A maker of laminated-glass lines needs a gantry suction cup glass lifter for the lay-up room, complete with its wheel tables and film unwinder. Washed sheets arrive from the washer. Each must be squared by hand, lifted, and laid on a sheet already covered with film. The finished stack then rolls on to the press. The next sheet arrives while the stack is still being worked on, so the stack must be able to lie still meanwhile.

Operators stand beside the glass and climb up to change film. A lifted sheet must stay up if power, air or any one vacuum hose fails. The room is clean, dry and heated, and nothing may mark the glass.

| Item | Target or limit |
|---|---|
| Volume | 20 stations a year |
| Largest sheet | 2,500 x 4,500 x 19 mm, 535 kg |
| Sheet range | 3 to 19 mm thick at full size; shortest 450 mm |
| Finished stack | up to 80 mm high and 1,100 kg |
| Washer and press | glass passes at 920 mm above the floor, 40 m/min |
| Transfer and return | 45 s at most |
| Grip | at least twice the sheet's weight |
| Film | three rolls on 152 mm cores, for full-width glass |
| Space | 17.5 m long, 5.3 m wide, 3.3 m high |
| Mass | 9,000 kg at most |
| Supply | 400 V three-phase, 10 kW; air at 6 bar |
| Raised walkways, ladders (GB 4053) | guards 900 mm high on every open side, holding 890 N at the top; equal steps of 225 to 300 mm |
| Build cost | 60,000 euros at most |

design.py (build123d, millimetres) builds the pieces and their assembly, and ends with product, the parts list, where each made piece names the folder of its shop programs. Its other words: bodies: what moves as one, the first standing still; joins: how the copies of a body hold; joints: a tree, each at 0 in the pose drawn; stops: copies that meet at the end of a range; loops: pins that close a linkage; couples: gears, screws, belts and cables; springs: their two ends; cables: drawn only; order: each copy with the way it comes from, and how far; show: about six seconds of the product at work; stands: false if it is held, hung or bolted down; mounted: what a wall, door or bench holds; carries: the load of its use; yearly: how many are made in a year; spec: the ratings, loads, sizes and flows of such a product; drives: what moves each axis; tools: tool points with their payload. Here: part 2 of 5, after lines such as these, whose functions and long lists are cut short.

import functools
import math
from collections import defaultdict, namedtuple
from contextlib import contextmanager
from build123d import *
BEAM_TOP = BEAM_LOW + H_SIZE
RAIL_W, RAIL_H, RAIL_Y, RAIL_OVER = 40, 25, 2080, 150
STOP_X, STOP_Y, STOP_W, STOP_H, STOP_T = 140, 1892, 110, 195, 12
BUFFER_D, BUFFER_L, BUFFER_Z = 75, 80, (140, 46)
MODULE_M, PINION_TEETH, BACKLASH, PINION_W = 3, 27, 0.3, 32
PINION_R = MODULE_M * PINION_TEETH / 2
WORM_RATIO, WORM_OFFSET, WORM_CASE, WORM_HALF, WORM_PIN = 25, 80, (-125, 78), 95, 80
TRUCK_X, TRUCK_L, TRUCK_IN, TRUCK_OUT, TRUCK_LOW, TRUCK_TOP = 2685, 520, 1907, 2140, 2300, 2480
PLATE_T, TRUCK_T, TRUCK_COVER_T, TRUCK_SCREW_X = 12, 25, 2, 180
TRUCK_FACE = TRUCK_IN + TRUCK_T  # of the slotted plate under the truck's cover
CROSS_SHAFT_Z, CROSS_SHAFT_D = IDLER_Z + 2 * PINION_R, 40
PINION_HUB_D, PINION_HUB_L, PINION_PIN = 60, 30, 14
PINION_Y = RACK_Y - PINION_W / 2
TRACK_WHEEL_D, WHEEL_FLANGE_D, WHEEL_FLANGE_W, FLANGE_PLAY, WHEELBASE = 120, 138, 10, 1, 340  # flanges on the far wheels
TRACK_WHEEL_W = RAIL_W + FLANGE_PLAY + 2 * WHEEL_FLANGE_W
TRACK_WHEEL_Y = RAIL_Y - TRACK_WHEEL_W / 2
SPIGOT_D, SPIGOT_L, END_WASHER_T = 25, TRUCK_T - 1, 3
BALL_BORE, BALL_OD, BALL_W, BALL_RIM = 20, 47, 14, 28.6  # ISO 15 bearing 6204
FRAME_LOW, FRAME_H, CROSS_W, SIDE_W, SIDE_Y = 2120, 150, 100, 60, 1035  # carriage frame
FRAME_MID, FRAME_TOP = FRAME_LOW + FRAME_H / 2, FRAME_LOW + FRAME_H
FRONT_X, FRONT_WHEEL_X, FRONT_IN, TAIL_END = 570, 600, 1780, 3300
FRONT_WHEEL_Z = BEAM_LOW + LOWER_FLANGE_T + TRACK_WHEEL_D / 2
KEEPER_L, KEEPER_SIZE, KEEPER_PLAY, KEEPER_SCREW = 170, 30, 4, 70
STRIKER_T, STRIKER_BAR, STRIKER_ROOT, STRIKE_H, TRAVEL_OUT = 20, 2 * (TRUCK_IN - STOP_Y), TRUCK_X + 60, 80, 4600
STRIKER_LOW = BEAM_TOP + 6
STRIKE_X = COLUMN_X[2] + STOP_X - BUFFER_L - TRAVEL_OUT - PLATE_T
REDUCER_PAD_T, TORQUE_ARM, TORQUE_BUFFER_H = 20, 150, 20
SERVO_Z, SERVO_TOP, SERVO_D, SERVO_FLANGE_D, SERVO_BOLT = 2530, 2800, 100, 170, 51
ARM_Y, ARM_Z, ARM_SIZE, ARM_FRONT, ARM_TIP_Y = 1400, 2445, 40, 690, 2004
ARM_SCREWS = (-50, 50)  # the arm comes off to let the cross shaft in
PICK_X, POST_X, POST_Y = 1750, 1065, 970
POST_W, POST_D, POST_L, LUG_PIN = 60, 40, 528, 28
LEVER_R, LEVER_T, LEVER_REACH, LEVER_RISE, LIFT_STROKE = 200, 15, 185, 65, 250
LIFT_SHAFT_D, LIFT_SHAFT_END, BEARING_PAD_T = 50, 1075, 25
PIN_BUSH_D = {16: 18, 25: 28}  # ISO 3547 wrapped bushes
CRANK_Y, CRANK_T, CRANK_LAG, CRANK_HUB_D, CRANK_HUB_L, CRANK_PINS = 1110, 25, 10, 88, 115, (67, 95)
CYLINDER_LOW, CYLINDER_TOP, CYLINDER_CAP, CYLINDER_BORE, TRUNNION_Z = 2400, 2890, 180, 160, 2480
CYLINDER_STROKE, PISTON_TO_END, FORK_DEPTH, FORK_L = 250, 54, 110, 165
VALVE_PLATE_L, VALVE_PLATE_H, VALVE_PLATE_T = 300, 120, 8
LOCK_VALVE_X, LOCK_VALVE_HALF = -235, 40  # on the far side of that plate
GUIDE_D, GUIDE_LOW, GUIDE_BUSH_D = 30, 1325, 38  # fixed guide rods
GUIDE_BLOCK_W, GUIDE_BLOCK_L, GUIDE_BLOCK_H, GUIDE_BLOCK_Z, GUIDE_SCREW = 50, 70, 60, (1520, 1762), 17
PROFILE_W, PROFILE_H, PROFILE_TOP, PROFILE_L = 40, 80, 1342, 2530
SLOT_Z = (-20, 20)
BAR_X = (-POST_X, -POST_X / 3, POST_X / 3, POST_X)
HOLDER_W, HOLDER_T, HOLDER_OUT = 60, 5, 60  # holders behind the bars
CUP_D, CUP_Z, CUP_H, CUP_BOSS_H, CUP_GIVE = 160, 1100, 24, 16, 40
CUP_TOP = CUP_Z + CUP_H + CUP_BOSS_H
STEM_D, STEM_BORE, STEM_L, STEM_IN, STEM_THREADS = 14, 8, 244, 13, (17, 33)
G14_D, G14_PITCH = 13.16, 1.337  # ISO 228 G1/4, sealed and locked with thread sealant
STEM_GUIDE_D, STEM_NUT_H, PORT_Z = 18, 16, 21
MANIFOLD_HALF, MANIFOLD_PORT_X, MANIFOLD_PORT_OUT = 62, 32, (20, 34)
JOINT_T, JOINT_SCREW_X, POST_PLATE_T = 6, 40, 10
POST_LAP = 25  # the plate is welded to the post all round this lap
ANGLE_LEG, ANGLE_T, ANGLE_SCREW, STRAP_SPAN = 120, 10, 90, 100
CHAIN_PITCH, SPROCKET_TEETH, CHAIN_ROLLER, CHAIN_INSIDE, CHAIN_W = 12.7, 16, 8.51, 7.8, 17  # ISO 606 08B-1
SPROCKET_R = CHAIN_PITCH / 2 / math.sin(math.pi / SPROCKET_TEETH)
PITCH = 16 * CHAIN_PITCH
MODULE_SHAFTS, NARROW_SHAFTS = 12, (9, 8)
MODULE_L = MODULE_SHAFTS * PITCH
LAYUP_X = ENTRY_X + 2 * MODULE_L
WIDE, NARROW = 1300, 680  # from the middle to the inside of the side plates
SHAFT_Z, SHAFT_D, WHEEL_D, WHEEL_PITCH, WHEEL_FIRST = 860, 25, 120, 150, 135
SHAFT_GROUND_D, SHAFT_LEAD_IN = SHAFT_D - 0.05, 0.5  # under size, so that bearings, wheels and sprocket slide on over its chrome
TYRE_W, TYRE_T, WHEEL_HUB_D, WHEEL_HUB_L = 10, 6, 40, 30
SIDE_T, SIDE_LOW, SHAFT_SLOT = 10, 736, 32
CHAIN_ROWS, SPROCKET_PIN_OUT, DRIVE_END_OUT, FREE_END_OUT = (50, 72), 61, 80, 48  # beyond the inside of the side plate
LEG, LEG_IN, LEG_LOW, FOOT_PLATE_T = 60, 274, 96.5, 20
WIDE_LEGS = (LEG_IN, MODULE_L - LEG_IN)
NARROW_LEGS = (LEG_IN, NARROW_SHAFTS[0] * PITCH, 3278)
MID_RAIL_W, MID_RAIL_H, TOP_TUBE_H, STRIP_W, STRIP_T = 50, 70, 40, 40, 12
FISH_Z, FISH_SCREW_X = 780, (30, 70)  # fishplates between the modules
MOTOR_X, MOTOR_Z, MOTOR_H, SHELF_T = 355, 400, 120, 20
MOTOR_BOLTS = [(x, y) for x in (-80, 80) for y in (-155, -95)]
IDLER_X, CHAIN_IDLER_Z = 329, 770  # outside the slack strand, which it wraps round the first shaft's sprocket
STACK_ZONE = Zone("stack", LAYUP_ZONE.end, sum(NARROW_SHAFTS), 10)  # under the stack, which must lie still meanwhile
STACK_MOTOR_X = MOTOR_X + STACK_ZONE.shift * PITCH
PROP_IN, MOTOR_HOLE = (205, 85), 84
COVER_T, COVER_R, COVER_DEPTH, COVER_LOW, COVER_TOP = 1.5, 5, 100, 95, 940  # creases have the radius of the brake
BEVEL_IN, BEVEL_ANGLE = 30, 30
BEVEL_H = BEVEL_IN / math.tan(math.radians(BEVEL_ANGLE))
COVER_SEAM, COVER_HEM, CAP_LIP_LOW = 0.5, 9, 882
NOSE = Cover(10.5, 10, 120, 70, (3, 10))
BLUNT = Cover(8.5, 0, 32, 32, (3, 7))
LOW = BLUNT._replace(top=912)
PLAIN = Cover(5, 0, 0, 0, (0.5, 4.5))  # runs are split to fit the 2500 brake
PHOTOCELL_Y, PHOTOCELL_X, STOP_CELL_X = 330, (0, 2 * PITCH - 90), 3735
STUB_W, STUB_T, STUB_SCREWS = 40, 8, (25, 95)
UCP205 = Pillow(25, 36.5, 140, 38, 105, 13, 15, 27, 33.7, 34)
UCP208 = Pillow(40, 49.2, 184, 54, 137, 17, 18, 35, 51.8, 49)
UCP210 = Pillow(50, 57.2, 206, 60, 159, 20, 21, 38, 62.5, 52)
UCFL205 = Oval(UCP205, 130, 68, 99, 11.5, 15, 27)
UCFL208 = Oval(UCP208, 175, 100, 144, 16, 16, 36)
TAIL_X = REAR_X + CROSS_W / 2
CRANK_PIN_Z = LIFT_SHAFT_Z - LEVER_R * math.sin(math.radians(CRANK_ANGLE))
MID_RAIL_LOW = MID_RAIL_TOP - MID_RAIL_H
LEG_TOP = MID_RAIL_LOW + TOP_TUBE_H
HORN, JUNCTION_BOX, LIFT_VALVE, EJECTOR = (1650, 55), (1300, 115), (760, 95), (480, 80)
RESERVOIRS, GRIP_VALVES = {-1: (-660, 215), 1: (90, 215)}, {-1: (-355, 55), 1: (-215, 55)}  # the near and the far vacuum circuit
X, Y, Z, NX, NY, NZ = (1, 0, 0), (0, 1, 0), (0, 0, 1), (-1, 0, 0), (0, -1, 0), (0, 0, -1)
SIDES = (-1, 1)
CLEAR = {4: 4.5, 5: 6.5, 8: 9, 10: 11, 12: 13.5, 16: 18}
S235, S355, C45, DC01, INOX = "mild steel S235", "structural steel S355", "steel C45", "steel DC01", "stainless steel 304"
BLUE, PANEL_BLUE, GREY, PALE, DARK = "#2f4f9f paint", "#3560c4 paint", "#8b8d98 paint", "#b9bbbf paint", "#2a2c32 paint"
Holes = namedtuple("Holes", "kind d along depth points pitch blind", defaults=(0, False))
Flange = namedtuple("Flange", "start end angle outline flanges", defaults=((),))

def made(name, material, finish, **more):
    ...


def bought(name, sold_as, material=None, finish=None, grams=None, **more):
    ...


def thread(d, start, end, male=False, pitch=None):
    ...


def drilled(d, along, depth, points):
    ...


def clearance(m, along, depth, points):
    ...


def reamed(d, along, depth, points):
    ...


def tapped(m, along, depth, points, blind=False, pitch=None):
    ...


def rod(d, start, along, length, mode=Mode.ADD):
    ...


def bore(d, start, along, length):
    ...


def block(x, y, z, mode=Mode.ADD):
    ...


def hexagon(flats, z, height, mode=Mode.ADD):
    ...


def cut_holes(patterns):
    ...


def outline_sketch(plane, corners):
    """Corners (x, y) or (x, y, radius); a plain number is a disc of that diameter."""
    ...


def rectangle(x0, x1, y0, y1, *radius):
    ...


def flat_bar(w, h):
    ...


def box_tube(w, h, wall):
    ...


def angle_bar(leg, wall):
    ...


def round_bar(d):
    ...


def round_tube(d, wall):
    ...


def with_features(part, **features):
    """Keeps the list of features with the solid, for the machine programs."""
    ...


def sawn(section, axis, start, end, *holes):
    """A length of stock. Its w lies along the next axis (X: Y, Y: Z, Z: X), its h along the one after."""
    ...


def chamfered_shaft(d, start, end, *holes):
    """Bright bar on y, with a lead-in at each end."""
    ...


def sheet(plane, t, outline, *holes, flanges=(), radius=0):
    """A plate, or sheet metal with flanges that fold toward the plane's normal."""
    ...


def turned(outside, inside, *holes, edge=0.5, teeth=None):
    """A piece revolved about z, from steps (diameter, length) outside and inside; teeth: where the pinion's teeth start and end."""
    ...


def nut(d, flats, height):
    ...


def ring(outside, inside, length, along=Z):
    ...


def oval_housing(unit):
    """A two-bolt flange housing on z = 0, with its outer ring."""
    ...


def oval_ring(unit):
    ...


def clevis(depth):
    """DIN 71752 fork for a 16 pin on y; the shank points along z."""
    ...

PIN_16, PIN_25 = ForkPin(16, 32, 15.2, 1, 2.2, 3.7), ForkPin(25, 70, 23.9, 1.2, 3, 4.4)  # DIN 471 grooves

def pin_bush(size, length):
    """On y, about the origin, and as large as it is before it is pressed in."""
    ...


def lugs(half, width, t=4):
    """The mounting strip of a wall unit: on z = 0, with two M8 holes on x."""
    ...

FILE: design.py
@made("Flange keeper", "acetal (POM)", "black plastic")
def make_flange_keeper():
    """Anti-lift hook: it runs clear under the beam's upper flange, and guides nothing."""
    return sawn(flat_bar(KEEPER_SIZE, KEEPER_SIZE), "X", -KEEPER_L / 2, KEEPER_L / 2,
                tapped(8, Y, KEEPER_SIZE, [(side * KEEPER_SCREW, -KEEPER_SIZE / 2, 0) for side in SIDES]))


@made("Front wheel plate", S355, BLUE)
def make_front_wheel_plate():
    front, top = FRONT_X - CROSS_W / 2 - FRONT_WHEEL_X, FRAME_TOP + 10 - FRONT_WHEEL_Z
    return sheet(Plane.XZ.offset(-TRUCK_T / 2), TRUCK_T, [(front, -45, 20), (50, -45, 20), (50, top, 6), (front, top)],
                 reamed(SPIGOT_D, Y, TRUCK_T, [(0, -TRUCK_T / 2, 0)]))


@made("Truck cover", DC01, BLUE)
def make_truck_cover():
    t, radius = TRUCK_COVER_T, 2
    back = t + radius
    half, high, deep = TRUCK_L / 2 - back, TRUCK_TOP - TRUCK_LOW - back, TRUCK_OUT - TRUCK_IN + 4 - back
    edges = (((-half, 0), (-half, high - t)), ((t - half, high), (half - t, high)), ((half, high - t), (half, 0)))
    screws = [(side * TRUCK_SCREW_X, TRUCK_IN + TRUCK_T / 2 - TRUCK_OUT, TRUCK_TOP - TRUCK_LOW) for side in SIDES]
    return sheet(Plane.XZ, t, rectangle(-half, half, 0, high), clearance(5, NZ, t, screws), radius=radius,
                 flanges=[Flange(a, b, 90, rectangle(0, math.dist(a, b), 0, deep)) for a, b in edges])


@made("Front striker", S355, BLUE)
def make_front_striker():
    """It would pass over the end beam, however far the buffer is squeezed."""
    half, low = STRIKE_H / 2, STRIKER_LOW - FRAME_MID
    high = BEAM_TOP + BUFFER_Z[0] + half - FRAME_MID
    return sheet(Plane.YZ.offset(-STRIKER_T / 2), STRIKER_T,
                 [(-190, low), (half, low), (half, high, 20), (-half, high, 20), (-140, FRAME_H / 2), (-190, FRAME_H / 2)])


@made("Rear striker", S235, BLUE)
def make_rear_striker():
    return sawn(flat_bar(STRIKER_BAR, STRIKER_BAR), "X", 0, STRIKE_X - STRIKER_ROOT)


@made("Strike plate", S235, BLUE)
def make_strike_plate():
    """It covers the buffer, and is the overtravel switch's target."""
    return sawn(flat_bar(STRIKE_H, PLATE_T), "Y", -STOP_W / 2, STOP_W / 2)


@made("Bearing upright", S235, BLUE)
def make_bearing_upright():
    return sawn(flat_bar(20, 80), "Z", FRAME_MID - CROSS_SHAFT_Z, UCP208.length / 2 + 3,
                tapped(14, X, 20, [(-10, 0, side * UCP208.bolts / 2) for side in SIDES]))


@made("Bearing pad", S235, BLUE)
def make_bearing_pad():
    return sawn(flat_bar(SIDE_W, BEARING_PAD_T), "X", -110, 110,
                tapped(16, Z, BEARING_PAD_T, [(side * UCP210.bolts / 2, 0, -BEARING_PAD_T / 2) for side in SIDES]))


@made("Reducer pad", S235, BLUE)
def make_reducer_pad():
    return sawn(flat_bar(80, REDUCER_PAD_T), "X", -TORQUE_ARM - 25, TAIL_X - TRUCK_X, tapped(10, NZ, REDUCER_PAD_T, [(-TORQUE_ARM, 0, REDUCER_PAD_T / 2)]))


@made("Trunnion cheek", S235, BLUE)
def make_trunnion_cheek():
    low = FRAME_MID - TRUNNION_Z
    return sheet(Plane.XZ.offset(-PLATE_T / 2), PLATE_T, [(-115, low), (115, low), (115, 125, 10), (-115, 125, 10)],
                 reamed(PIN_BUSH_D[25], Y, PLATE_T, [(0, -PLATE_T / 2, 0)]))


@made("Valve plate", S235, BLUE)
def make_valve_plate():
    outline = [(-60, -85), (-60, VALVE_PLATE_H), (-VALVE_PLATE_L, VALVE_PLATE_H, 6), (-VALVE_PLATE_L, 0, 6), (-215, 0, 10), (-190, -85, 10)]
    return sheet(Plane.XZ.offset(-VALVE_PLATE_T), VALVE_PLATE_T, outline,
                 tapped(8, Y, VALVE_PLATE_T, [(LOCK_VALVE_X + side * LOCK_VALVE_HALF, 0, VALVE_PLATE_H / 2) for side in SIDES]))


@made("Tow arm stand", S235, BLUE)
def make_tow_arm_stand():
    return sawn(flat_bar(ARM_SIZE, ARM_SIZE), "Z", -FRAME_H / 2, ARM_Z - FRAME_MID, clearance(8, X, ARM_SIZE, [(-ARM_SIZE / 2, 0, z) for z in ARM_SCREWS]))


@made("Tow arm", S235, BLUE)
def make_tow_arm():
    return sawn(box_tube(ARM_SIZE, ARM_SIZE, 3), "X", 0, TAIL_X + ARM_SIZE - ARM_FRONT)


@made("Cable tray", S235, BLUE)
def make_cable_tray():
    long, tip = TAIL_X + 150 - ARM_FRONT, ARM_TIP_Y - ARM_Y
    return sheet(Plane.XY, 4, [(0, -40), (long, -40), (long, 40), (80, 40, 40), (80, tip), (0, tip)])


@made("Tray gusset", S235, PALE)
def make_tray_gusset():
    return sheet(Plane.YZ, 4, [(0, 6), (380, ARM_SIZE - 5), (380, ARM_SIZE), (0, ARM_SIZE)])


def bearing_seats(width):
    """N7 seats. The first bearing is pressed to the shoulder, the second until its inner ring meets the spacer."""
    return [(BALL_OD - 0.02, BALL_W), (BALL_OD - 6, width - 2 * BALL_W - 0.2), (BALL_OD - 0.02, BALL_W + 0.2)]


def stub_axle(collar, seat_y, width):
    """The inner rings stand still, so they slide on a g6 seat, and the end washer clamps them and their spacer to the shoulder."""
    steps = [(SPIGOT_D - 0.04, SPIGOT_L), (collar, seat_y - TRUCK_FACE - 2), (26, 2), (BALL_BORE - 0.02, width - 0.2)]
    return turned(steps, None, tapped(16, Z, 28, [(0, 0, 0)], blind=True), tapped(8, NZ, 18, [(0, 0, sum(step[1] for step in steps))], blind=True))


@made("Track wheel", C45, BLUE)
def make_track_wheel():
    """The far truck's two wheels straddle their rail, and alone guide the carriage."""
    flange = (WHEEL_FLANGE_D, WHEEL_FLANGE_W)
    return turned([flange, (TRACK_WHEEL_D, RAIL_W + FLANGE_PLAY), flange], bearing_seats(TRACK_WHEEL_W))


@made("Front wheel", C45, BLUE)
def make_front_wheel():
    """The near truck runs on this plain wheel too, so the gauge may be 10 out."""
    return turned([(TRACK_WHEEL_D, TRACK_WHEEL_W)], bearing_seats(TRACK_WHEEL_W))


@made("Wheel spacer", C45, "blackened steel")
def make_wheel_spacer():
    length = TRACK_WHEEL_W - 2 * BALL_W
    return turned([(27, length)], [(BALL_BORE + 0.5, length)])


@made("Wheel axle", C45, "blackened steel")
def make_wheel_axle():
    return stub_axle(48, TRACK_WHEEL_Y, TRACK_WHEEL_W)


@made("Pinion axle", C45, "blackened steel")
def make_pinion_axle():
    return stub_axle(38, PINION_Y, PINION_W)


@made("Rack pinion", C45, "blackened steel")
def make_rack_pinion():
    return turned([(2 * (PINION_R + MODULE_M), PINION_W)], bearing_seats(PINION_W), teeth=(0, PINION_W))


@made("Drive pinion", C45, "blackened steel")
def make_drive_pinion():
    length = PINION_HUB_L + PINION_W
    return turned([(PINION_HUB_D, PINION_HUB_L), (2 * (PINION_R + MODULE_M), PINION_W)], [(CROSS_SHAFT_D + 0.05, length)],
                  drilled(10, X, PINION_HUB_D, [(-PINION_HUB_D / 2, 0, PINION_PIN)]), teeth=(PINION_HUB_L, length))


@made("Cross shaft", C45, BLUE)
def make_cross_shaft():
    """One for each side, of bright h9 bar. Its bearings go on from the ends, which are left bare as far as the seats."""
    end = PINION_Y + PINION_W + PINION_HUB_L
    return chamfered_shaft(CROSS_SHAFT_D, 1, end, drilled(10, NZ, CROSS_SHAFT_D, [(0, y, CROSS_SHAFT_D / 2) for y in (WORM_PIN, end - PINION_PIN)]))


TRUCK_BEARING = "oval flanged bearing unit UEFL208 with concentric clamp collar, shaft 40"


@bought("Truck bearing", TRUCK_BEARING, "cast iron", BLUE, 1320)
def make_truck_bearing():
    return oval_housing(UCFL208)


@bought("Truck bearing ring", TRUCK_BEARING, "bearing steel 100Cr6", "bright steel", 279)
def make_truck_bearing_ring():
    return oval_ring(UCFL208)


WORM_UNIT = "worm gearbox size 80, 25:1, hollow shaft 40, torque arm with rubber buffers, servo input with clamp collar"
SERVO = "AC servo motor 400 V 750 W, 2.4 N m, 3000 rpm, with absolute encoder and 24 V brake 3.2 N m"


@bought("Worm gearbox case", WORM_UNIT, "aluminium", BLUE, 6500, threads=[thread(8, (a * SERVO_BOLT - WORM_OFFSET, b * SERVO_BOLT, SERVO_Z - CROSS_SHAFT_Z),
        (a * SERVO_BOLT - WORM_OFFSET, b * SERVO_BOLT, SERVO_Z - CROSS_SHAFT_Z - 12)) for a in SIDES for b in SIDES])
def make_worm_gearbox_case():
    """It rides on the shafts, and only its torque arm holds it. The arm's rubber buffers are drawn as one boss"""
    pad, face, top = FRAME_TOP + REDUCER_PAD_T - CROSS_SHAFT_Z, SERVO_Z - CROSS_SHAFT_Z, 108
    (front, back), wide, low = WORM_CASE, (-WORM_HALF, WORM_HALF), pad + 6
    with BuildPart() as case:
        block((front, -35), wide, (low, top))
        fillet(case.edges().filter_by(Axis.Z), 6)
        block(WORM_CASE, (-60, 60), (low, top))
        block((back - 18, back), wide, (low, top))
        block((-TORQUE_ARM, front), (-20, 20), (low, pad + TORQUE_BUFFER_H - 6))
        rod(44, (-TORQUE_ARM, 0, pad), Z, TORQUE_BUFFER_H)
        neck = [(0, top), (28, top), (28, top + 12), (54, face - 12), (SERVO_FLANGE_D / 2, face - 12), (SERVO_FLANGE_D / 2, face), (0, face)]
        revolve(outline_sketch(Plane.XZ, [(r - WORM_OFFSET, z) for r, z in neck]), Axis((-WORM_OFFSET, 0, 0), Z))
        bore(60.2, (0, -60, 0), Y, 120)
        bore(136, (0, -18, 0), Y, 36)
        bore(30.2, (-WORM_OFFSET, 0, face), NZ, face + 51)
        cut_holes([clearance(10, Z, TORQUE_BUFFER_H, [(-TORQUE_ARM, 0, pad)]),
                   drilled(8, NZ, 12, [(a * SERVO_BOLT - WORM_OFFSET, b * SERVO_BOLT, face) for a in SIDES for b in SIDES])])
    return case.part


@bought("Worm wheel", WORM_UNIT, "phosphor bronze", "bronze", 4600)
def make_worm_wheel():
    with BuildPart() as wheel:
        rod(60, (0, -WORM_HALF, 0), Y, 2 * WORM_HALF)
        rod(129, (0, -16, 0), Y, 32)
        bore(CROSS_SHAFT_D + 0.05, (0, -WORM_HALF, 0), Y, 2 * WORM_HALF)
        chamfer(wheel.edges().filter_by(GeomType.CIRCLE).sort_by(SortBy.RADIUS)[:2], 1)
        cut_holes([drilled(10, Z, 60, [(0, side * WORM_PIN, -30) for side in SIDES])])
    return wheel.part


@bought("Worm", WORM_UNIT, "steel", "bright steel", 900)
def make_worm():
    with BuildPart() as worm:
        rod(30, (0, 0, -2), NZ, SERVO_Z - CROSS_SHAFT_Z + 48)
        bore(19, (0, 0, 0), NZ, 42)
        block((0, 12.3), (-3, 3), (-42, 0), Mode.SUBTRACT)  # DIN 6885 keyway 6
    return worm.part


@bought("Servo motor", SERVO, "aluminium", BLUE, 4300)
def make_servo_motor():
    with BuildPart() as motor:
        rod(SERVO_D, (0, 0, 0), Z, SERVO_TOP - SERVO_Z)
        chamfer(motor.edges().sort_by(Axis.Z)[-1], 14)
        rod(SERVO_FLANGE_D, (0, 0, 0), Z, 10)
        for z in (150, 215):  # power and encoder sockets
            rod(24, (0, 0, z), Y, SERVO_D / 2 + 14)
        bore(19.2, (0, 0, 0), Z, 151)
        bore(46, (0, 0, 29.8), Z, 70.4)
        cut_holes([clearance(8, Z, 10, [(a * SERVO_BOLT, b * SERVO_BOLT, 0) for a in SIDES for b in SIDES])])
    return motor.part


@bought("Servo rotor", SERVO, "steel", "bright steel", 1100)
def make_servo_rotor():
    with BuildPart() as rotor:
        rod(19, (0, 0, -40), Z, 190)
        rod(45, (0, 0, 30), Z, 70)
        block((0, 12), (-3, 3), (-37, -7))
    return rotor.part


@bought("Junction box", "die-cast junction box 200 x 120 x 80 with 24 V fieldbus I/O module and M12 sockets", "aluminium", BLUE, 1700)
def make_junction_box():
    with BuildPart() as box:
        lugs(JUNCTION_BOX[1], 40)
        block((-100, 100), (-60, 60), (4, 84))
    return box.part


@bought("Lift valve", "5/3 double solenoid valve G1/2, 24 V 3 W, with two pilot check valves, flow controls, and a regulator that holds the rod side to 0.5 bar", "aluminium", BLUE, 950)
def make_lift_valve():
    with BuildPart() as valve:
        lugs(LIFT_VALVE[1], 40)
        block((-45, 45), (-30, 30), (4, 54))
        block((-80, 80), (-16, 16), (14, 48))
    return valve.part


@bought("Lock valve", "3/2 solenoid valve G1/8, 24 V 2 W, normally closed, spring return", "aluminium", BLUE, 160)
def make_lock_valve():
    """Without current it vents the rod lock, whose springs then grip the rod."""
    with BuildPart() as valve:
        lugs(LOCK_VALVE_HALF, 30)
        block((-26, 26), (-25, 25), (4, 40))
    return valve.part


@bought("Vacuum ejector", "multistage vacuum ejector, 350 l/min, -85 kPa, with 24 V supply valve, filter and vacuum switch", "aluminium", BLUE, 900)
def make_vacuum_ejector():
    with BuildPart() as ejector:
        lugs(EJECTOR[1], 40)
        block((-65, 65), (-35, 35), (4, 64))
        rod(36, (30, 0, 64), Z, 70)  # silencer
    return ejector.part


@bought("Vacuum reservoir", "vacuum reservoir 5 l with inlet check valve", "steel", BLUE, 3600)
def make_vacuum_reservoir():
    with BuildPart() as tank:
        rod(140, (-190, 0, 72), X, 380)
        fillet(tank.edges().filter_by(GeomType.CIRCLE), 35)
        lugs(RESERVOIRS[1][1], 60)
    return tank.part


@bought("Grip valve", "3/2 bistable vacuum solenoid valve G1/2, 24 V 5 W, with vacuum switch and gauge on the cup side", "aluminium", BLUE, 620)
def make_grip_valve():
    """It joins its cups to the charged reservoir or to the open air, and stays as it is when the power fails."""
    with BuildPart() as valve:
        lugs(GRIP_VALVES[1][1], 40)
        block((-40, 40), (-35, 35), (4, 70))
        rod(40, (0, 0, 70), Z, 20)
    return valve.part


@bought("Vacuum alarm", "die-cast sounder with flashing beacon, 24 V 3 W, 100 dB", "aluminium", BLUE, 450)
def make_vacuum_alarm():
    with BuildPart() as horn:
        lugs(HORN[1], 30)
        rod(86, (0, 0, 0), Z, 60)
        fillet(horn.edges().sort_by(Axis.Z)[-1], 15)
    return horn.part


# ---------------------------------------------------------------- lift

@made("Front lift shaft", S355, BLUE)
def make_front_lift_shaft():
    return sawn(round_bar(LIFT_SHAFT_D), "Y", -LIFT_SHAFT_END, LIFT_SHAFT_END)


@made("Rear lift shaft", S355, BLUE)
def make_rear_lift_shaft():
    return sawn(round_bar(LIFT_SHAFT_D), "Y", -LIFT_SHAFT_END, LIFT_SHAFT_END + CRANK_HUB_L,
                drilled(16, X, LIFT_SHAFT_D, [(-LIFT_SHAFT_D / 2, LIFT_SHAFT_END + y, 0) for y in CRANK_PINS]))


def lever_outline(boss, tip):
    return [(-boss, -boss - 4, boss - 5), (LEVER_R + tip, -tip + 1, tip - 2), (LEVER_R + tip, tip - 1, tip - 2), (-boss, boss + 4, boss - 5)]


@made("Lift lever", S355, BLUE)
def make_lift_lever():
    return sheet(Plane.XZ.offset(-LEVER_T / 2), LEVER_T, lever_outline(42, 20),
                 drilled(LIFT_SHAFT_D + 0.25, Y, LEVER_T, [(0, -LEVER_T / 2, 0)]), reamed(PIN_BUSH_D[16], Y, LEVER_T, [(LEVER_R, -LEVER_T / 2, 0)]))


@made("Crank", S355, BLUE)
def make_crank():
    return sheet(Plane.XZ.offset(-CRANK_T / 2), CRANK_T, lever_outline(62, 30),
                 drilled(CRANK_HUB_D + 0.25, Y, CRANK_T, [(0, -CRANK_T / 2, 0)]), reamed(PIN_BUSH_D[25], Y, CRANK_T, [(LEVER_R, -CRANK_T / 2, 0)]))


@made("Crank hub", S355, BLUE)
def make_crank_hub():
    return turned([(CRANK_HUB_D, CRANK_HUB_L)], [(LIFT_SHAFT_D + 0.05, CRANK_HUB_L)],
                  drilled(16, X, CRANK_HUB_D, [(-CRANK_HUB_D / 2, 0, z) for z in CRANK_PINS]), edge=1)


@bought("Link bush", "wrapped composite bush 16 x 18 x 15, PTFE lined", "steel", "bright steel", 6)
def make_link_bush():
    return pin_bush(PIN_16, LEVER_T)


@bought("Crank bush", "wrapped composite bush 25 x 28 x 25, PTFE lined", "steel", "bright steel", 23)
def make_crank_bush():
    return pin_bush(PIN_25, CRANK_T)


@bought("Trunnion bush", "wrapped composite bush 25 x 28 x 12, PTFE lined", "steel", "bright steel", 11)
def make_trunnion_bush():
    return pin_bush(PIN_25, PLATE_T)


LIFT_CYLINDER = "ISO 15552 tie-rod air cylinder 160 x 250, trunnion, rod lock, position sensor, 12064 N at 6 bar"
TRUNNION_HALF = CRANK_Y - SIDE_Y + SIDE_W / 2 - 1

@bought("Lift cylinder", LIFT_CYLINDER, "aluminium", BLUE, 19000,
        threads=[thread(20, (0, side * TRUNNION_HALF, 0), (0, side * (TRUNNION_HALF - 30), 0)) for side in SIDES])
def make_lift_cylinder():
    low, top, half = CYLINDER_LOW - TRUNNION_Z, CYLINDER_TOP - TRUNNION_Z, CYLINDER_CAP / 2
    with BuildPart() as cylinder:
        for z0, z1 in ((low, 40), (top - 55, top)):
            extrude(outline_sketch(Plane.XY.offset(z0), rectangle(-half, half, -half, half, 18)), amount=z1 - z0)
        rod(CYLINDER_BORE + 10, (0, 0, 40), Z, top - 95)
        for a in SIDES:
            for b in SIDES:
                rod(16, (70 * a, 70 * b, 40), Z, top - 95)
        rod(50, (0, -TRUNNION_HALF, 0), Y, 2 * TRUNNION_HALF)
        bore(CYLINDER_BORE, (0, 0, 40), Z, CYLINDER_STROKE + 60)
        bore(40.1, (0, 0, low), Z, 40 - low)
        for side in SIDES:
            bore(20, (0, side * TRUNNION_HALF, 0), (0, -side, 0), 30)
    return cylinder.part


@bought("Piston rod", LIFT_CYLINDER, "steel", "chrome", 7000, threads=[thread(36, (0, 0, FORK_DEPTH + 3), (0, 0, FORK_L), True, 2)])
def make_piston_rod():
    """Its origin lies on the crank pin."""
    piston = TRUNNION_Z + 40 + PISTON_TO_END - CRANK_PIN_Z
    with BuildPart() as piston_rod:
        rod(36, (0, 0, FORK_DEPTH + 3), Z, FORK_L - FORK_DEPTH - 3)
        rod(40, (0, 0, FORK_L), Z, piston - FORK_L)
        rod(CYLINDER_BORE - 0.2, (0, 0, piston), Z, 60)
    return piston_rod.part


@bought("Rod fork", "long rod clevis M36 x 2, pin 25", "steel", BLUE, 3100, threads=[thread(36, (0, 0, FORK_L), (0, 0, FORK_DEPTH), pitch=2)])
def make_rod_fork():
    with BuildPart() as fork:
        extrude(outline_sketch(Plane.XZ.offset(-35), [(-25, -32, 20), (25, -32, 20), (25, FORK_L), (-25, FORK_L)]), amount=70, dir=NY)
        block((-25, 25), (-CRANK_T / 2 - 0.5, CRANK_T / 2 + 0.5), (-32, FORK_DEPTH), Mode.SUBTRACT)
        bore(PIN_25.d, (0, -35, 0), Y, 70)
        bore(36, (0, 0, FORK_DEPTH), Z, FORK_L - FORK_DEPTH)
    return fork.part


@bought("Trunnion screw", "shoulder screw 25 x 14, M20, ISO 7379, 12.9", "steel", "blackened steel", 230, threads=[thread(20, (0, 0, 0), (0, 0, -27), True)])
def make_trunnion_screw():
    with BuildPart() as screw:
        rod(20, (0, 0, 0), NZ, 27)
        rod(24.94, (0, 0, 0), Z, 14)
        rod(36, (0, 0, 14), Z, 16)
        hexagon(12, 20, 10, Mode.SUBTRACT)
    return screw.part


@bought("Short clevis", "clevis DIN 71752 G16 x 32, M16", "steel", BLUE, 290, threads=[thread(16, (0, 0, 64), (0, 0, 32))])
def make_short_clevis():
    return clevis(32)


@bought("Long clevis", "clevis DIN 71752 G16 x 64, M16", "steel", BLUE, 410, threads=[thread(16, (0, 0, 96), (0, 0, 64))])
def make_long_clevis():
    return clevis(64)


@made("Guide rod", C45, "chrome")
def make_guide_rod():
    return sawn(round_bar(GUIDE_D), "Z", GUIDE_LOW - FRAME_MID, FRAME_H / 2 + 3, drilled(8, Y, GUIDE_D, [(0, -GUIDE_D / 2, 0)]))


@made("Post", S235, BLUE)
def make_post():
    guides = [(side * GUIDE_SCREW, -POST_D / 2, z + GUIDE_BLOCK_H / 2 - PROFILE_TOP) for z in GUIDE_BLOCK_Z for side in SIDES]
    return sawn(flat_bar(POST_W, POST_D), "Z", 0, POST_L, clearance(8, Y, POST_D, guides))


@made("Post lug", S355, BLUE)
def make_post_lug():
    return sawn(flat_bar(50, LEVER_T), "Z", -LUG_PIN, 22, reamed(PIN_BUSH_D[16], Y, LEVER_T, [(0, -LEVER_T / 2, 0)]))


@made("Guide block", "aluminium 6061-T6", BLUE)
def make_guide_block():
    back = POST_Y + POST_D / 2 - SIDE_Y
    outline = rectangle(-GUIDE_BLOCK_W / 2, GUIDE_BLOCK_W / 2, back, back + GUIDE_BLOCK_L)
    screws = tapped(8, Y, 18, [(side * GUIDE_SCREW, back, GUIDE_BLOCK_H / 2) for side in SIDES], blind=True)
    with BuildPart() as guide:
        extrude(outline_sketch(Plane.XY, outline), amount=GUIDE_BLOCK_H)
        bore(GUIDE_BUSH_D, (0, 0, 0), Z, GUIDE_BLOCK_H)
        chamfer(guide.edges().filter_by(GeomType.CIRCLE).sort_by(Axis.Z)[-1], 0.5)
        cut_holes([screws])
    return with_features(guide.part, outline=outline, holes=[screws])


@bought("Guide bush", "sintered bronze bush 30 x 38 x 60, outside s7", "sintered bronze", "bronze", 170)
def make_guide_bush():
    return ring(GUIDE_BUSH_D + 0.06, GUIDE_D + 0.12, GUIDE_BLOCK_H)


# ---------------------------------------------------------------- suction frame

def slotted_profile():
    """Aluminium profile 40 x 80 with six slots of 8 and two cores for M8."""
    w, h = PROFILE_W / 2, PROFILE_H / 2
    slot = [(-4.1, 0), (-4.1, 4.3), (-9, 4.3), (-9, 7.5), (-4, 12.2), (4, 12.2), (9, 7.5), (9, 4.3), (4.1, 4.3), (4.1, 0)]
    half = [(w - 2, -h), (w, 2 - h), *[(w - deep, z + across) for z in SLOT_Z for across, deep in slot], (w, h - 2), (w - 2, h),
            *[(-across, h - deep) for across, deep in slot]]
    void = [(17, -8), (17, 8), (11, 8), (5, 13.5), (-5, 13.5), (-11, 8)]
    cores = [[(3.3 * math.cos(k * math.pi / 4), z + 3.3 * math.sin(k * math.pi / 4)) for k in range(8)] for z in SLOT_Z]
    return {"type": "polygon", "outline": half + [(-y, -z) for y, z in half], "holes": [void + [(-y, -z) for y, z in void], *cores]}


@made("Frame profile", "aluminium 6063-T6", "aluminium")
def make_frame_profile():
    return sawn(slotted_profile(), "X", -PROFILE_L / 2, PROFILE_L / 2, clearance(8, Y, PROFILE_W, [(x, -PROFILE_W / 2, z) for x in BAR_X for z in SLOT_Z]))


@made("Cup bar", "aluminium 6063-T6", "aluminium")
def make_cup_bar():
    half = POST_Y - PROFILE_W / 2
    return sawn(slotted_profile(), "X", -half, half,
                *[tapped(8, (-side, 0, 0), 28, [(side * half, 0, z) for z in SLOT_Z], blind=True) for side in SIDES])


@made("Post plate", S235, PALE)
def make_post_plate():
    wide, h, face = JOINT_SCREW_X + 15, PROFILE_H / 2, -POST_PLATE_T / 2
    return sheet(Plane.XZ.offset(face), POST_PLATE_T, rectangle(-wide, wide, -h, h + POST_LAP, 4),
                 clearance(8, Y, POST_PLATE_T, [(x, face, z) for x in (-JOINT_SCREW_X, 0, JOINT_SCREW_X) for z in SLOT_Z]))


@made("Corner angle", "aluminium 6063-T6", "aluminium")
def make_corner_angle():
    return sawn(angle_bar(ANGLE_LEG, ANGLE_T), "Z", -PROFILE_H / 2, PROFILE_H / 2,
                clearance(8, Y, ANGLE_T, [(ANGLE_SCREW, 0, z) for z in SLOT_Z]), clearance(8, X, ANGLE_T, [(0, ANGLE_SCREW, z) for z in SLOT_Z]))


@made("Corner strap", "aluminium 6063-T6", "aluminium")
def make_corner_strap():
    return sawn(flat_bar(JOINT_T, PROFILE_W), "Y", -STRAP_SPAN - PROFILE_W / 2, PROFILE_W / 2,
                clearance(8, NZ, JOINT_T, [(0, y, JOINT_T / 2) for y in (-STRAP_SPAN, 0)]))


@made("Bar plate", S235, "zinc steel")
def make_bar_plate():
    return sheet(Plane.XZ.offset(-JOINT_T / 2), JOINT_T, rectangle(-PROFILE_W / 2, PROFILE_W / 2, -PROFILE_H / 2, PROFILE_H / 2, 4),
                 clearance(8, Y, JOINT_T, [(0, -JOINT_T / 2, z) for z in SLOT_Z]))


@bought("Slot nut", "T-slot nut for profile, slot 8, M8, slide-in, steel", "steel", "zinc steel", 11, threads=[thread(8, (0, 0, -1), (0, 0, -9))])
def make_slot_nut():
    with BuildPart() as slot_nut:
        block((-11, 11), (-6.8, 6.8), (-9, -4.3))
        block((-11, 11), (-3.9, 3.9), (-4.3, -1))
        bore(8, (0, 0, 0), NZ, 9)
    return slot_nut.part


@made("Cup holder", S235, "zinc steel")
def make_cup_holder():
    """A channel that slides along the profile's slots; its two legs carry the stem guide."""
    w, h, leg = HOLDER_W / 2, PROFILE_H / 2 - 2 * HOLDER_T, HOLDER_OUT + 17 - 2 * HOLDER_T
    outline = [(0, 0), (HOLDER_W, 0), (HOLDER_W, leg - 9), (HOLDER_W - 9, leg), (9, leg), (0, leg - 9)]
    return sheet(Plane.XY, HOLDER_T, rectangle(-w, w, -h, h), drilled(CLEAR[8], Z, HOLDER_T, [(0, y, 0) for y in SLOT_Z]),
                 reamed(STEM_GUIDE_D + 0.1, Y, PROFILE_H, [(0, -PROFILE_H / 2, HOLDER_OUT)]),
                 flanges=[Flange((-side * w, side * h), (side * w, side * h), 90, outline) for side in SIDES], radius=HOLDER_T)


@made("Stem guide", "brass C360", "brass")
def make_stem_guide():
    return sawn(round_tube(STEM_GUIDE_D, 1.8), "Z", CUP_TOP + CUP_GIVE - PROFILE_TOP, 0)


@made("Cup stem", "free-cutting steel 11SMnPb30", "blackened steel",
      threads=[thread(G14_D, (0, 0, z), (0, 0, abs(z - length + 2.1)), True, G14_PITCH) for z, length in zip((0, STEM_L), STEM_THREADS)])
def make_cup_stem():
    return turned([(G14_D, STEM_THREADS[0]), (STEM_D, STEM_L - sum(STEM_THREADS)), (G14_D, STEM_THREADS[1])], [(STEM_BORE, STEM_L)])


SPRING_OD, SPRING_WIRE, SPRING_COILS, SPRING_FREE = 23, 1.6, 18, 175
SPRING_FITTED = PROFILE_TOP - PROFILE_H - CUP_TOP


@made("Stem spring", "spring steel", "blackened steel")
def make_stem_spring():
    """The stem guide runs inside it, and keeps it straight."""
    return ring(SPRING_OD, SPRING_OD - 2 * SPRING_WIRE, SPRING_FITTED)


CUP = "vacuum suction cup 160 mm, flat, non-marking nitrile, G1/4 female, with check valve, 900 N"


@bought("Suction cup", CUP, "rubber NBR", "#2b4590 rubber", 190)
def make_suction_cup():
    r = CUP_D / 2
    with BuildPart() as cup:
        revolve(outline_sketch(Plane.XZ, [(r - 5, 0), (r, 0), (r, 2), (r - 28, CUP_H), (4, CUP_H), (4, 12), (r - 26, 12)]), Axis.Z)
    return cup.part


@bought("Cup boss", CUP, "aluminium", "black paint", 130, threads=[thread(G14_D, (0, 0, CUP_H + CUP_BOSS_H), (0, 0, CUP_H + 2), pitch=G14_PITCH)])
def make_cup_boss():
    with BuildPart() as boss:
        rod(60, (0, 0, CUP_H), Z, CUP_BOSS_H)
        bore(8, (0, 0, CUP_H), Z, 2)
        bore(G14_D, (0, 0, CUP_H + 2), Z, CUP_BOSS_H)
    return boss.part


@bought("Stem nut", "hexagon socket G1/4 x 16", "steel", "blackened steel", 22, threads=[thread(G14_D, (0, 0, 0), (0, 0, STEM_NUT_H), pitch=G14_PITCH)])
def make_stem_nut():
    return nut(G14_D, 19, STEM_NUT_H)


def hose_fitting(*ports):
    """It is screwed down on the stem nut, and locks it."""
    with BuildPart() as fitting:
        hexagon(17, 0, PORT_Z + 8)
        for way in ports:
            rod(13, (0, 0, PORT_Z), way, 15)
            bore(8, (0, 0, PORT_Z), way, 15)
        bore(G14_D, (0, 0, 0), Z, STEM_IN + 1)
        bore(6, (0, 0, 0), Z, PORT_Z)
    return fitting.part


FITTING_THREAD = [thread(G14_D, (0, 0, 0), (0, 0, STEM_IN + 1), pitch=G14_PITCH)]


@bought("Hose tee", "push-in swivel tee, G1/4 female, for 8 mm hose", "PBT", "black plastic", 24, threads=FITTING_THREAD)
def make_hose_tee():
    return hose_fitting(Y, NY)


@bought("Hose elbow", "push-in swivel elbow, G1/4 female, for 8 mm hose", "PBT", "black plastic", 20, threads=FITTING_THREAD)
def make_hose_elbow():
    return hose_fitting(Y)


@bought("Vacuum manifold", "distributor block with push-in ports, one of 12 mm and four of 8 mm", "aluminium", "aluminium", 380)
def make_vacuum_manifold():
    with BuildPart() as manifold:
        lugs(MANIFOLD_HALF, 30, JOINT_T)
        block((-45, 45), (-18, 18), (0, 48))
    return manifold.part


# ---------------------------------------------------------------- tables

LEG_TUBE = box_tube(LEG, LEG, 3)
LOW_TUBE_Z, LOW_TUBE_TOP = LEG_LOW + LEG / 2, LEG_LOW + LEG


@made("Table leg", S235, PALE)
def make_table_leg():
    return sawn(LEG_TUBE, "Z", 0, LEG_TOP - LEG_LOW)


@made("Leg plate", S235, PALE)
def make_leg_plate():
    return sheet(Plane.XY, FOOT_PLATE_T, rectangle(-LEG / 2, LEG / 2, -LEG / 2, LEG / 2, 4), tapped(20, Z, FOOT_PLATE_T, [(0, 0, 0)]))


@bought("Levelling foot", "levelling foot M20 x 100, base 105, 1500 kg", "steel", "black plastic", 640, threads=[thread(20, (0, 0, 44), (0, 0, 144), True)])
def make_levelling_foot():
    with BuildPart() as foot:
        revolve(outline_sketch(Plane.XZ, [(0, 0), (52.5, 0), (52.5, 8), (20, 32), (0, 32)]), Axis.Z)
        hexagon(30, 32, 12)
        rod(20, (0, 0, 44), Z, 100)
    return foot.part


def low_side_tube(first_leg, next_leg):
    start, end = first_leg + LEG / 2, next_leg - LEG / 2
    screws = [(k * PITCH - start, 0, -LEG / 2) for k in range(math.ceil(start / PITCH), math.ceil(end / PITCH))]
    return sawn(box_tube(LEG, LEG, 5), "X", 0, end - start, tapped(5, Z, 5, screws))


@made("Wide side tube", S235, PALE)
def make_wide_side_tube():
    return low_side_tube(*WIDE_LEGS)


@made("First narrow side tube", S235, PALE)
def make_first_narrow_side_tube():
    return low_side_tube(*NARROW_LEGS[:2])


@made("Second narrow side tube", S235, PALE)
def make_second_narrow_side_tube():
    return low_side_tube(*NARROW_LEGS[1:])


@made("Wide cross tube", S235, PALE)
def make_wide_cross_tube():
    return sawn(LEG_TUBE, "Y", LEG - WIDE, WIDE - LEG)


@made("Narrow cross tube", S235, PALE)
def make_narrow_cross_tube():
    return sawn(LEG_TUBE, "Y", LEG - NARROW, NARROW - LEG)


@made("Top cross tube", S235, PALE)
def make_top_cross_tube():
    return sawn(box_tube(TOP_TUBE_H, LEG, 3), "Y", MID_RAIL_W / 2, WIDE - LEG)


@made("Middle post", S235, PALE)
def make_middle_post():
    return sawn(box_tube(LEG, TOP_TUBE_H, 3), "Z", 0, MID_RAIL_LOW - LOW_TUBE_TOP)


@made("Middle rail", S235, PALE)
def make_middle_rail():
    return sawn(box_tube(MID_RAIL_W, MID_RAIL_H, 4), "X", 4, MODULE_L - 4)


@bought("Rail plug", "ribbed end plug for tube 70 x 50 x 4", "LDPE", "#b9bbbf plastic", 22)
def make_rail_plug():
    w, h = MID_RAIL_W / 2, MID_RAIL_H / 2
    with BuildPart() as plug:
        for inset, x, length, mode in ((0, 0, 4, Mode.ADD), (3.9, 4, 15, Mode.ADD), (6, 4, 15, Mode.SUBTRACT)):
            extrude(outline_sketch(Plane.YZ.offset(x), rectangle(inset - w, w - inset, inset - h, h - inset, 6)), amount=length, dir=X, mode=mode)
    return plug.part


@made("Middle rail strip", S235, PALE)
def make_middle_rail_strip():
    bolts = [((k + 0.5) * PITCH + side * UCP205.bolts / 2, 0, STRIP_T / 2) for k in range(MODULE_SHAFTS) for side in SIDES]
    return sawn(flat_bar(STRIP_W, STRIP_T), "X", 4, MODULE_L - 4, tapped(10, NZ, STRIP_T, bolts))


def side_plate(shafts, cap_top, fish_x=(), idler_x=IDLER_X):
    """Its origin lies at the table's start, on the height of the shafts, which drop into its slots."""
    low, top, face, half = SIDE_LOW - SHAFT_Z, cap_top - COVER_T - SHAFT_Z, -SIDE_T / 2, SHAFT_SLOT / 2
    centres = [(k + 0.5) * PITCH for k in range(shafts)]
    slots = [corner for x in centres[::-1] for corner in ((x + half, top), (x + half, -half, 12), (x - half, -half, 12), (x - half, top))]
    between = [k * PITCH for k in range(1, shafts)]
    bolts = [*[(x + side * UCFL205.bolts / 2, SHAFT_Z) for x in centres for side in SIDES], (idler_x, CHAIN_IDLER_Z), *[(x, FISH_Z) for x in fish_x]]
    return sheet(Plane.XZ.offset(face), SIDE_T, [(4, low), (shafts * PITCH - 4, low), (shafts * PITCH - 4, top), *slots, (4, top)],
                 tapped(10, Y, SIDE_T, [(x, face, z - SHAFT_Z) for x, z in bolts]),
                 tapped(5, NZ, 13, [(x, 0, top) for x in between], blind=True),
                 tapped(5, Z, 13, [(x, 0, low) for x in between], blind=True))


@made("Wide side plate", S235, PALE)
def make_wide_side_plate():
    return side_plate(MODULE_SHAFTS, COVER_TOP, [*FISH_SCREW_X, *[MODULE_L - x for x in FISH_SCREW_X]])


@made("First narrow side plate", S235, PALE)
def make_first_narrow_side_plate():
    return side_plate(NARROW_SHAFTS[0], LOW.top)


@made("Second narrow side plate", S235, PALE)
def make_second_narrow_side_plate():
    return side_plate(NARROW_SHAFTS[1], LOW.top, idler_x=IDLER_X + (STACK_ZONE.shift - NARROW_SHAFTS[0]) * PITCH)


@made("Fishplate", S235, "zinc steel")
def make_fishplate():
    half = FISH_SCREW_X[1] + 20
    return sawn(flat_bar(SIDE_T, 50), "X", -half, half, drilled(12, Y, SIDE_T, [(end * x, -SIDE_T / 2, 0) for x in FISH_SCREW_X for end in SIDES]))


def chain_guard(start, end, motor_x, cover_screws):
    """Its notches let a key reach the cover screws, whose places are counted in pitches."""
    top = SIDE_LOW - 4
    notches = [(k * PITCH + x, top - deep) for k in cover_screws for x, deep in ((50, 0), (30, 45), (-30, 45), (-50, 0))]
    return sheet(Plane.XZ.offset(-COVER_T), COVER_T, [(start, LEG_LOW + 3), (end, LEG_LOW + 3), (end, top), *notches, (start, top)],
                 Holes("clear", MOTOR_HOLE, Y, COVER_T, [(motor_x, 0, MOTOR_Z)]))


@made("Chain guard", DC01, PALE)
def make_chain_guard():
    return chain_guard(5, WIDE_LEGS[1] + LEG / 2, MOTOR_X, (10, 7, 3))


@made("Stack chain guard", DC01, PALE)
def make_stack_chain_guard():
    """It goes on from the lay-up table's first guard to the last leg"""
    return chain_guard(WIDE_LEGS[1] + LEG / 2, NARROW_LEGS[2] + LEG / 2, STACK_MOTOR_X, (14,))


@made("Motor shelf", S235, PALE)
def make_motor_shelf():
    return sheet(Plane.XY, SHELF_T, rectangle(LEG_IN - LEG / 2 - MOTOR_X, 110, -230, -LEG, 4), tapped(10, Z, SHELF_T, [(x, y, 0) for x, y in MOTOR_BOLTS]))


@made("Shelf prop", S235, PALE)
def make_shelf_prop():
    return sawn(box_tube(LEG, TOP_TUBE_H, 3), "Z", 0, MOTOR_Z - MOTOR_H - SHELF_T - LOW_TUBE_TOP)


@made("Photocell bracket", S235, PALE)
def make_photocell_bracket():
    return sheet(Plane.XY, 4, rectangle(-20, PHOTOCELL_X[1] + 20, -20, 20, 4), tapped(18, Z, 4, [(x, 0, 0) for x in PHOTOCELL_X], pitch=1))


@made("Stop cell bracket", S235, PALE)
def make_stop_cell_bracket():
    """Its cell stops a long sheet just short of the end peg, with its middle under the cups."""
    return sawn(flat_bar(STUB_W, STUB_T), "X", -20, LAYUP_X + NARROW_LEGS[1] + LEG / 2 - STOP_CELL_X, tapped(18, NZ, STUB_T, [(0, 0, STUB_T / 2)], pitch=1))


@bought("Photocell", "diffuse photoelectric sensor for glass M18 x 1, 24 V, PNP, M12 plug", "brass", "nickel", 60,
        threads=[thread(18, (0, 0, 0), (0, 0, 60), True, 1)])
def make_photocell():
    return ring(18, 0, 60)


def wheel_shaft(half):
    return chamfered_shaft(SHAFT_GROUND_D, -half - FREE_END_OUT, half + DRIVE_END_OUT, drilled(6, NZ, SHAFT_D, [(0, half + SPROCKET_PIN_OUT, SHAFT_D / 2)]))


@made("Wide shaft", C45, "chrome")
def make_wide_shaft():
    return wheel_shaft(WIDE)


@made("Narrow shaft", C45, "chrome")
def make_narrow_shaft():
    return wheel_shaft(NARROW)


WHEEL_UNIT = "glass conveyor wheel 120, acetal with polyurethane tyre, slide-on bore 25, slit hub with a clamp ring"


@bought("Conveyor wheel", WHEEL_UNIT, "acetal (POM)", "#e6c22e plastic", 150)
def make_conveyor_wheel():
    """It is set against a spacing gauge and clamped; hub and clamp ring are drawn as one"""
    face = (0, -TYRE_W / 2, 0)
    with BuildPart() as wheel:
        rod(WHEEL_D - 2 * TYRE_T, face, Y, TYRE_W)
        rod(WHEEL_HUB_D, face, Y, WHEEL_HUB_L)
        bore(SHAFT_D, face, Y, WHEEL_HUB_L)
    return wheel.part


@bought("Wheel tyre", WHEEL_UNIT, "TPU", "#39405a rubber", 35)
def make_wheel_tyre():
    with BuildPart() as tyre:
        revolve(outline_sketch(Plane.XY, rectangle(WHEEL_D / 2 - TYRE_T, WHEEL_D / 2, -TYRE_W / 2, TYRE_W / 2)), Axis.Y)
    return tyre.part


FLANGE_UNIT = "oval flanged bearing unit ISO 3228 with concentric clamp collar, shaft 25, two holes for M10"


@bought("Flange bearing", FLANGE_UNIT, "cast iron", GREY, 535)
def make_flange_bearing():
    return oval_housing(UCFL205)


@bought("Flange bearing ring", FLANGE_UNIT, "bearing steel 100Cr6", "bright steel", 86)
def make_flange_bearing_ring():
    return oval_ring(UCFL205)


def sprocket_disc(y):
    """Teeth about y, with a gap on top."""
    rod(2 * SPROCKET_R + 5, (0, y - 3.6, 0), Y, 7.2)
    with BuildSketch(Plane.XZ.offset(-y), mode=Mode.PRIVATE) as gaps:
        with PolarLocations(SPROCKET_R, SPROCKET_TEETH, start_angle=90):
            Polygon((-CHAIN_ROLLER / 2, -2.9), (4, -6.3), (4, 6.3), (-CHAIN_ROLLER / 2, 2.9), align=None)
    extrude(gaps.sketch, amount=3.6, both=True, mode=Mode.SUBTRACT)


def chain_wheel(rows):
    with BuildPart() as sprocket:
        rod(40, (0, CHAIN_ROWS[0], 0), Y, DRIVE_END_OUT - CHAIN_ROWS[0])
        for y in rows:
            sprocket_disc(y)
        bore(SHAFT_D + 0.04, (0, 0, 0), Y, DRIVE_END_OUT)
        bore(6, (0, SPROCKET_PIN_OUT, -25), Z, 50)
    return sprocket.part


@bought("Sprocket", "double-single sprocket for two chains 08B-1, rows 22 apart, 16 teeth, bore 25, cross hole 6", C45, "steel", 400)
def make_sprocket():
    return chain_wheel(CHAIN_ROWS)


@bought("End sprocket", "sprocket for chain 08B-1, 16 teeth, bore 25, cross hole 6", C45, "steel", 300)
def make_end_sprocket():
    return chain_wheel(CHAIN_ROWS[:1])


IDLER_UNIT = "chain tensioner: idler sprocket 08B-1, 16 teeth, with ball bearing on an eccentric stud M10"


@bought("Idler sprocket", IDLER_UNIT, C45, "steel", 150)
def make_idler_sprocket():
    with BuildPart() as sprocket:
        sprocket_disc(CHAIN_ROWS[1])
        bore(16.1, (0, 0, 0), Y, DRIVE_END_OUT)
    return sprocket.part


@bought("Idler stud", IDLER_UNIT, "steel", "zinc steel", 160, threads=[thread(10, (0, SIDE_T, 0), (0, 0, 0), True)])
def make_idler_stud():
    shoulder = CHAIN_ROWS[1] - 3.8
    with BuildPart() as stud:
        rod(10, (0, 0, 0), Y, SIDE_T)
        with BuildSketch(Plane.XZ.offset(-shoulder)):
            RegularPolygon(19 / 2, 6, major_radius=False)
        extrude(amount=shoulder - SIDE_T)
        rod(16, (0, shoulder, 0), Y, 7.6)
        rod(22, (0, shoulder + 7.6, 0), Y, 4)
    return stud.part


def roller_chain(*centres, outside=()):
    """A loop round sprockets that are listed anticlockwise; outside: those that press on it from outside.
    Plates and pin ends run as two bands, with a few rollers in each sprocket"""
    hands = [-1 if centre in outside else 1 for centre in centres]
    centres = [Vector(centre) for centre in centres]
    outward = [(b - a).normalized().rotate(Axis.Z, math.degrees(math.asin((hand - next_hand) * SPROCKET_R / (b - a).length)) - 90)
               for a, b, hand, next_hand in zip(centres, centres[1:] + centres[:1], hands, hands[1:] + hands[:1])]
    wraps = [(outward[k] - outward[k - 1]).normalized().rotate(Axis.Z, -90) for k in range(len(centres))]
    gaps = [Vector(0, 1).rotate(Axis.Z, k * 360 / SPROCKET_TEETH) for k in range(SPROCKET_TEETH)]
    with BuildPart() as chain:
        with BuildSketch(Plane.XZ.offset(CHAIN_INSIDE / 2), Plane.XZ.offset(-CHAIN_W / 2)):
            for edge, mode in ((5.9, Mode.ADD), (-5.9, Mode.SUBTRACT)):
                r = [hand * SPROCKET_R + edge for hand in hands]
                with BuildLine():
                    for k, centre in enumerate(centres):
                        Line(centres[k - 1] + outward[k - 1] * r[k - 1], centre + outward[k - 1] * r[k])
                        ThreePointArc(centre + outward[k - 1] * r[k], centre + wraps[k] * abs(r[k]), centre + outward[k] * r[k])
                make_face(mode=mode)
        extrude(amount=(CHAIN_W - CHAIN_INSIDE) / 2, dir=NY)
        for centre, out, wrap, hand in zip(centres, outward, wraps, hands):
            seats = [centre + gap * SPROCKET_R for gap in gaps if gap.dot(wrap) > hand * out.dot(wrap) + 0.001]
            with Locations(*[(seat.X, 0, seat.Y) for seat in seats[::3]]):
                Cylinder(CHAIN_ROLLER / 2, CHAIN_INSIDE, rotation=(90, 0, 0))
    return chain.part


@bought("Shaft chain", "roller chain 08B-1, 48 pitches, with connecting link", "steel", "steel", 420)
def make_shaft_chain():
    return roller_chain((0, SHAFT_Z), (PITCH, SHAFT_Z))


@bought("Motor chain", "roller chain 08B-1, 110 pitches, with connecting link", "steel", "steel", 965)
def make_motor_chain():
    idler = (IDLER_X, CHAIN_IDLER_Z)
    return roller_chain((MOTOR_X, MOTOR_Z), (2.5 * PITCH, SHAFT_Z), (1.5 * PITCH, SHAFT_Z), idler, outside=[idler])


TABLE_MOTOR = "helical gear motor 400 V 1500 W, 13:1, 108 rpm, 125 N m, foot mounted, with encoder"


@bought("Table gear motor", TABLE_MOTOR, "aluminium", PALE, 29000)
def make_table_gear_motor():
    with BuildPart() as motor:
        shape = [(0, -390), (75, -390, 14), (75, -180), (95, -180, 10), (95, -70, 10), (40, -70), (40, 10), (0, 10)]
        revolve(outline_sketch(Plane.XY, shape), Axis.Y)
        block((-55, 55), (-170, -80), (-MOTOR_H, -60))
        block((-98, 98), (-175, -75), (-MOTOR_H, 15 - MOTOR_H))
        block((60, 115), (-290, -200), (-40, 40))  # terminal box
        bore(SHAFT_D + 0.2, (0, 10, 0), NY, 111)
        cut_holes([clearance(10, Z, 15, [(x, y, -MOTOR_H) for x, y in MOTOR_BOLTS])])
    return motor.part


@bought("Table motor shaft", TABLE_MOTOR, "steel", "bright steel", 670)
def make_table_motor_shaft():
    with BuildPart() as shaft:
        rod(SHAFT_D, (0, -100, 0), Y, 100 + DRIVE_END_OUT)
        bore(6, (0, SPROCKET_PIN_OUT, -SHAFT_D / 2), Z, SHAFT_D)
    return shaft.part


def setback(angle):
    return (COVER_R + COVER_T) * math.tan(math.radians(angle / 2))


def cover(kind, hand, is_cap):
    """A stainless cap or the panel below it, drawn for the far side: its face lies on y = 0, its closed end at x = 0, and it runs toward hand."""
    start, end = (-kind.over if kind.run else COVER_SEAM), kind.pitches * PITCH - COVER_SEAM
    taper = math.degrees(math.atan2(kind.drop, kind.run))
    up = 1 if is_cap else -1
    crease = COVER_TOP - BEVEL_H if is_cap else COVER_LOW + BEVEL_H
    bevel_h = kind.top - crease if is_cap else BEVEL_H
    bevel_in = BEVEL_IN * bevel_h / BEVEL_H
    joint = SIDE_LOW + COVER_SEAM if is_cap else SIDE_LOW - setback(90)
    fold = crease - up * setback(BEVEL_ANGLE)
    face_start = start + kind.run + setback(taper)
    screws = [k * PITCH for k in kind.screws]

    def mitre(depth):
        """Where a long flange ends inside the closed end, at this depth behind the face."""
        if not kind.run:
            return start
        return start + max(kind.run * (1 - depth / kind.drop), 0) + (COVER_T + 0.4) / math.sin(math.radians(taper)) + 1

    def long_flanges(z, way, *faces):
        """Flanges one after the other from the face's edge at z. A face is (angle, corners), its corners (x, out) starting with its root."""
        sense = hand * way

        def chain(parent, faces):
            (angle, corners), *rest = faces
            a, b = (corners[0][0], corners[1][0])[::sense]
            reach = max(corner[1] for corner in corners)
            outline = [(sense * (x - a), out) for x, out in corners]
            return Flange(parent(a), parent(b), angle, outline, [chain(lambda x: (sense * (x - a), reach), rest)] if rest else [])
        return chain(lambda x: (hand * x, z), faces)

    def tabs(width, reach):
        return [corner for x in screws[::-1] for corner in ((x + 25, width), (x + 20, reach), (x - 20, reach), (x - 25, width))]

    root, knee = max(mitre(0), face_start), mitre(bevel_in - 2)
    slant = math.hypot(bevel_in, bevel_h) - setback(BEVEL_ANGLE) - setback(90 - BEVEL_ANGLE)
    bevel = (BEVEL_ANGLE, [(root, 0), (end, 0), (end, slant), (knee, slant)])
    ledge = bevel_in + setback(90 - BEVEL_ANGLE)
    plate_y = SIDE_T / 2 - COVER_DEPTH
    if is_cap:
        wide, inner = COVER_DEPTH - ledge, mitre(kind.drop)
        corner = [(inner, kind.drop + 2 - ledge)] if kind.run else []
        top = (90 - BEVEL_ANGLE, [(knee, 0), (end, 0), (end, wide), (inner, wide), *corner])
        flanges = [long_flanges(fold, 1, bevel, top, (90, rectangle(inner, end, 0, kind.top - CAP_LIP_LOW - setback(90))))]
        holes = [clearance(5, NZ, COVER_T, [(hand * x, plate_y, kind.top) for x in screws])]
    else:
        sole = (90 - BEVEL_ANGLE, [(knee, 0), (end, 0), (end, 20), *tabs(20, COVER_DEPTH + LEG / 2 + 12 - ledge), (knee, 20)])
        hem = (90, [(root, 0), (end, 0), (end, COVER_HEM), *tabs(COVER_HEM, COVER_DEPTH + 4), (root, COVER_HEM)])
        flanges = [long_flanges(fold, -1, bevel, sole), long_flanges(joint, 1, hem)]
        holes = [clearance(5, NZ, COVER_T, [(hand * x, plate_y, SIDE_LOW) for x in screws]),
                 clearance(5, Z, COVER_T, [(hand * x, -COVER_DEPTH - LEG / 2, COVER_LOW) for x in screws])]
    if kind.run:
        sense = hand * up
        a, b = (joint, fold)[::sense]
        near, far, rim = (hand * (z - a) for z in (joint, fold, crease + up * bevel_h))
        full = math.hypot(kind.run, kind.drop)
        long = full - setback(taper) - setback(90 - taper)
        cheek = [(near, 0), (far, 0), (rim, min(full * bevel_in / kind.drop, long - 1)), (rim, long), (near, long)]
        p, q = sorted((near, rim))
        tip = Flange((p, long), (q, long), 90 - taper, rectangle(0, q - p, 0, COVER_DEPTH - kind.drop - setback(90 - taper)))
        flanges.append(Flange((hand * face_start, a), (hand * face_start, b), taper, cheek, [tip]))
    return sheet(Plane.XZ, COVER_T, rectangle(hand * face_start, hand * end, joint, fold), *holes, flanges=flanges, radius=COVER_R)


@made("Left nose cap", INOX, "stainless steel")
def make_left_nose_cap():
    return cover(NOSE, 1, is_cap=True)


@made("Right nose cap", INOX, "stainless steel")
def make_right_nose_cap():
    return cover(NOSE, -1, is_cap=True)


@made("Left end cap", INOX, "stainless steel")
def make_left_end_cap():
    return cover(BLUNT, 1, is_cap=True)


@made("Right end cap", INOX, "stainless steel")
def make_right_end_cap():
    return cover(BLUNT, -1, is_cap=True)


@made("Left low cap", INOX, "stainless steel")
def make_left_low_cap():
    return cover(LOW, 1, is_cap=True)


@made("Right low cap", INOX, "stainless steel")
def make_right_low_cap():
    return cover(LOW, -1, is_cap=True)


@made("Middle cap", INOX, "stainless steel")
def make_middle_cap():
    return cover(PLAIN, 1, is_cap=True)


@made("Left nose panel", DC01, PANEL_BLUE)
def make_left_nose_panel():
    return cover(NOSE, 1, is_cap=False)


@made("Right nose panel", DC01, PANEL_BLUE)
def make_right_nose_panel():
    return cover(NOSE, -1, is_cap=False)


@made("Left end panel", DC01, PANEL_BLUE)
def make_left_end_panel():
    return cover(BLUNT, 1, is_cap=False)


@made("Right end panel", DC01, PANEL_BLUE)
def make_right_end_panel():
    return cover(BLUNT, -1, is_cap=False)


@made("Middle panel", DC01, PANEL_BLUE)
def make_middle_panel():
    return cover(PLAIN, 1, is_cap=False)
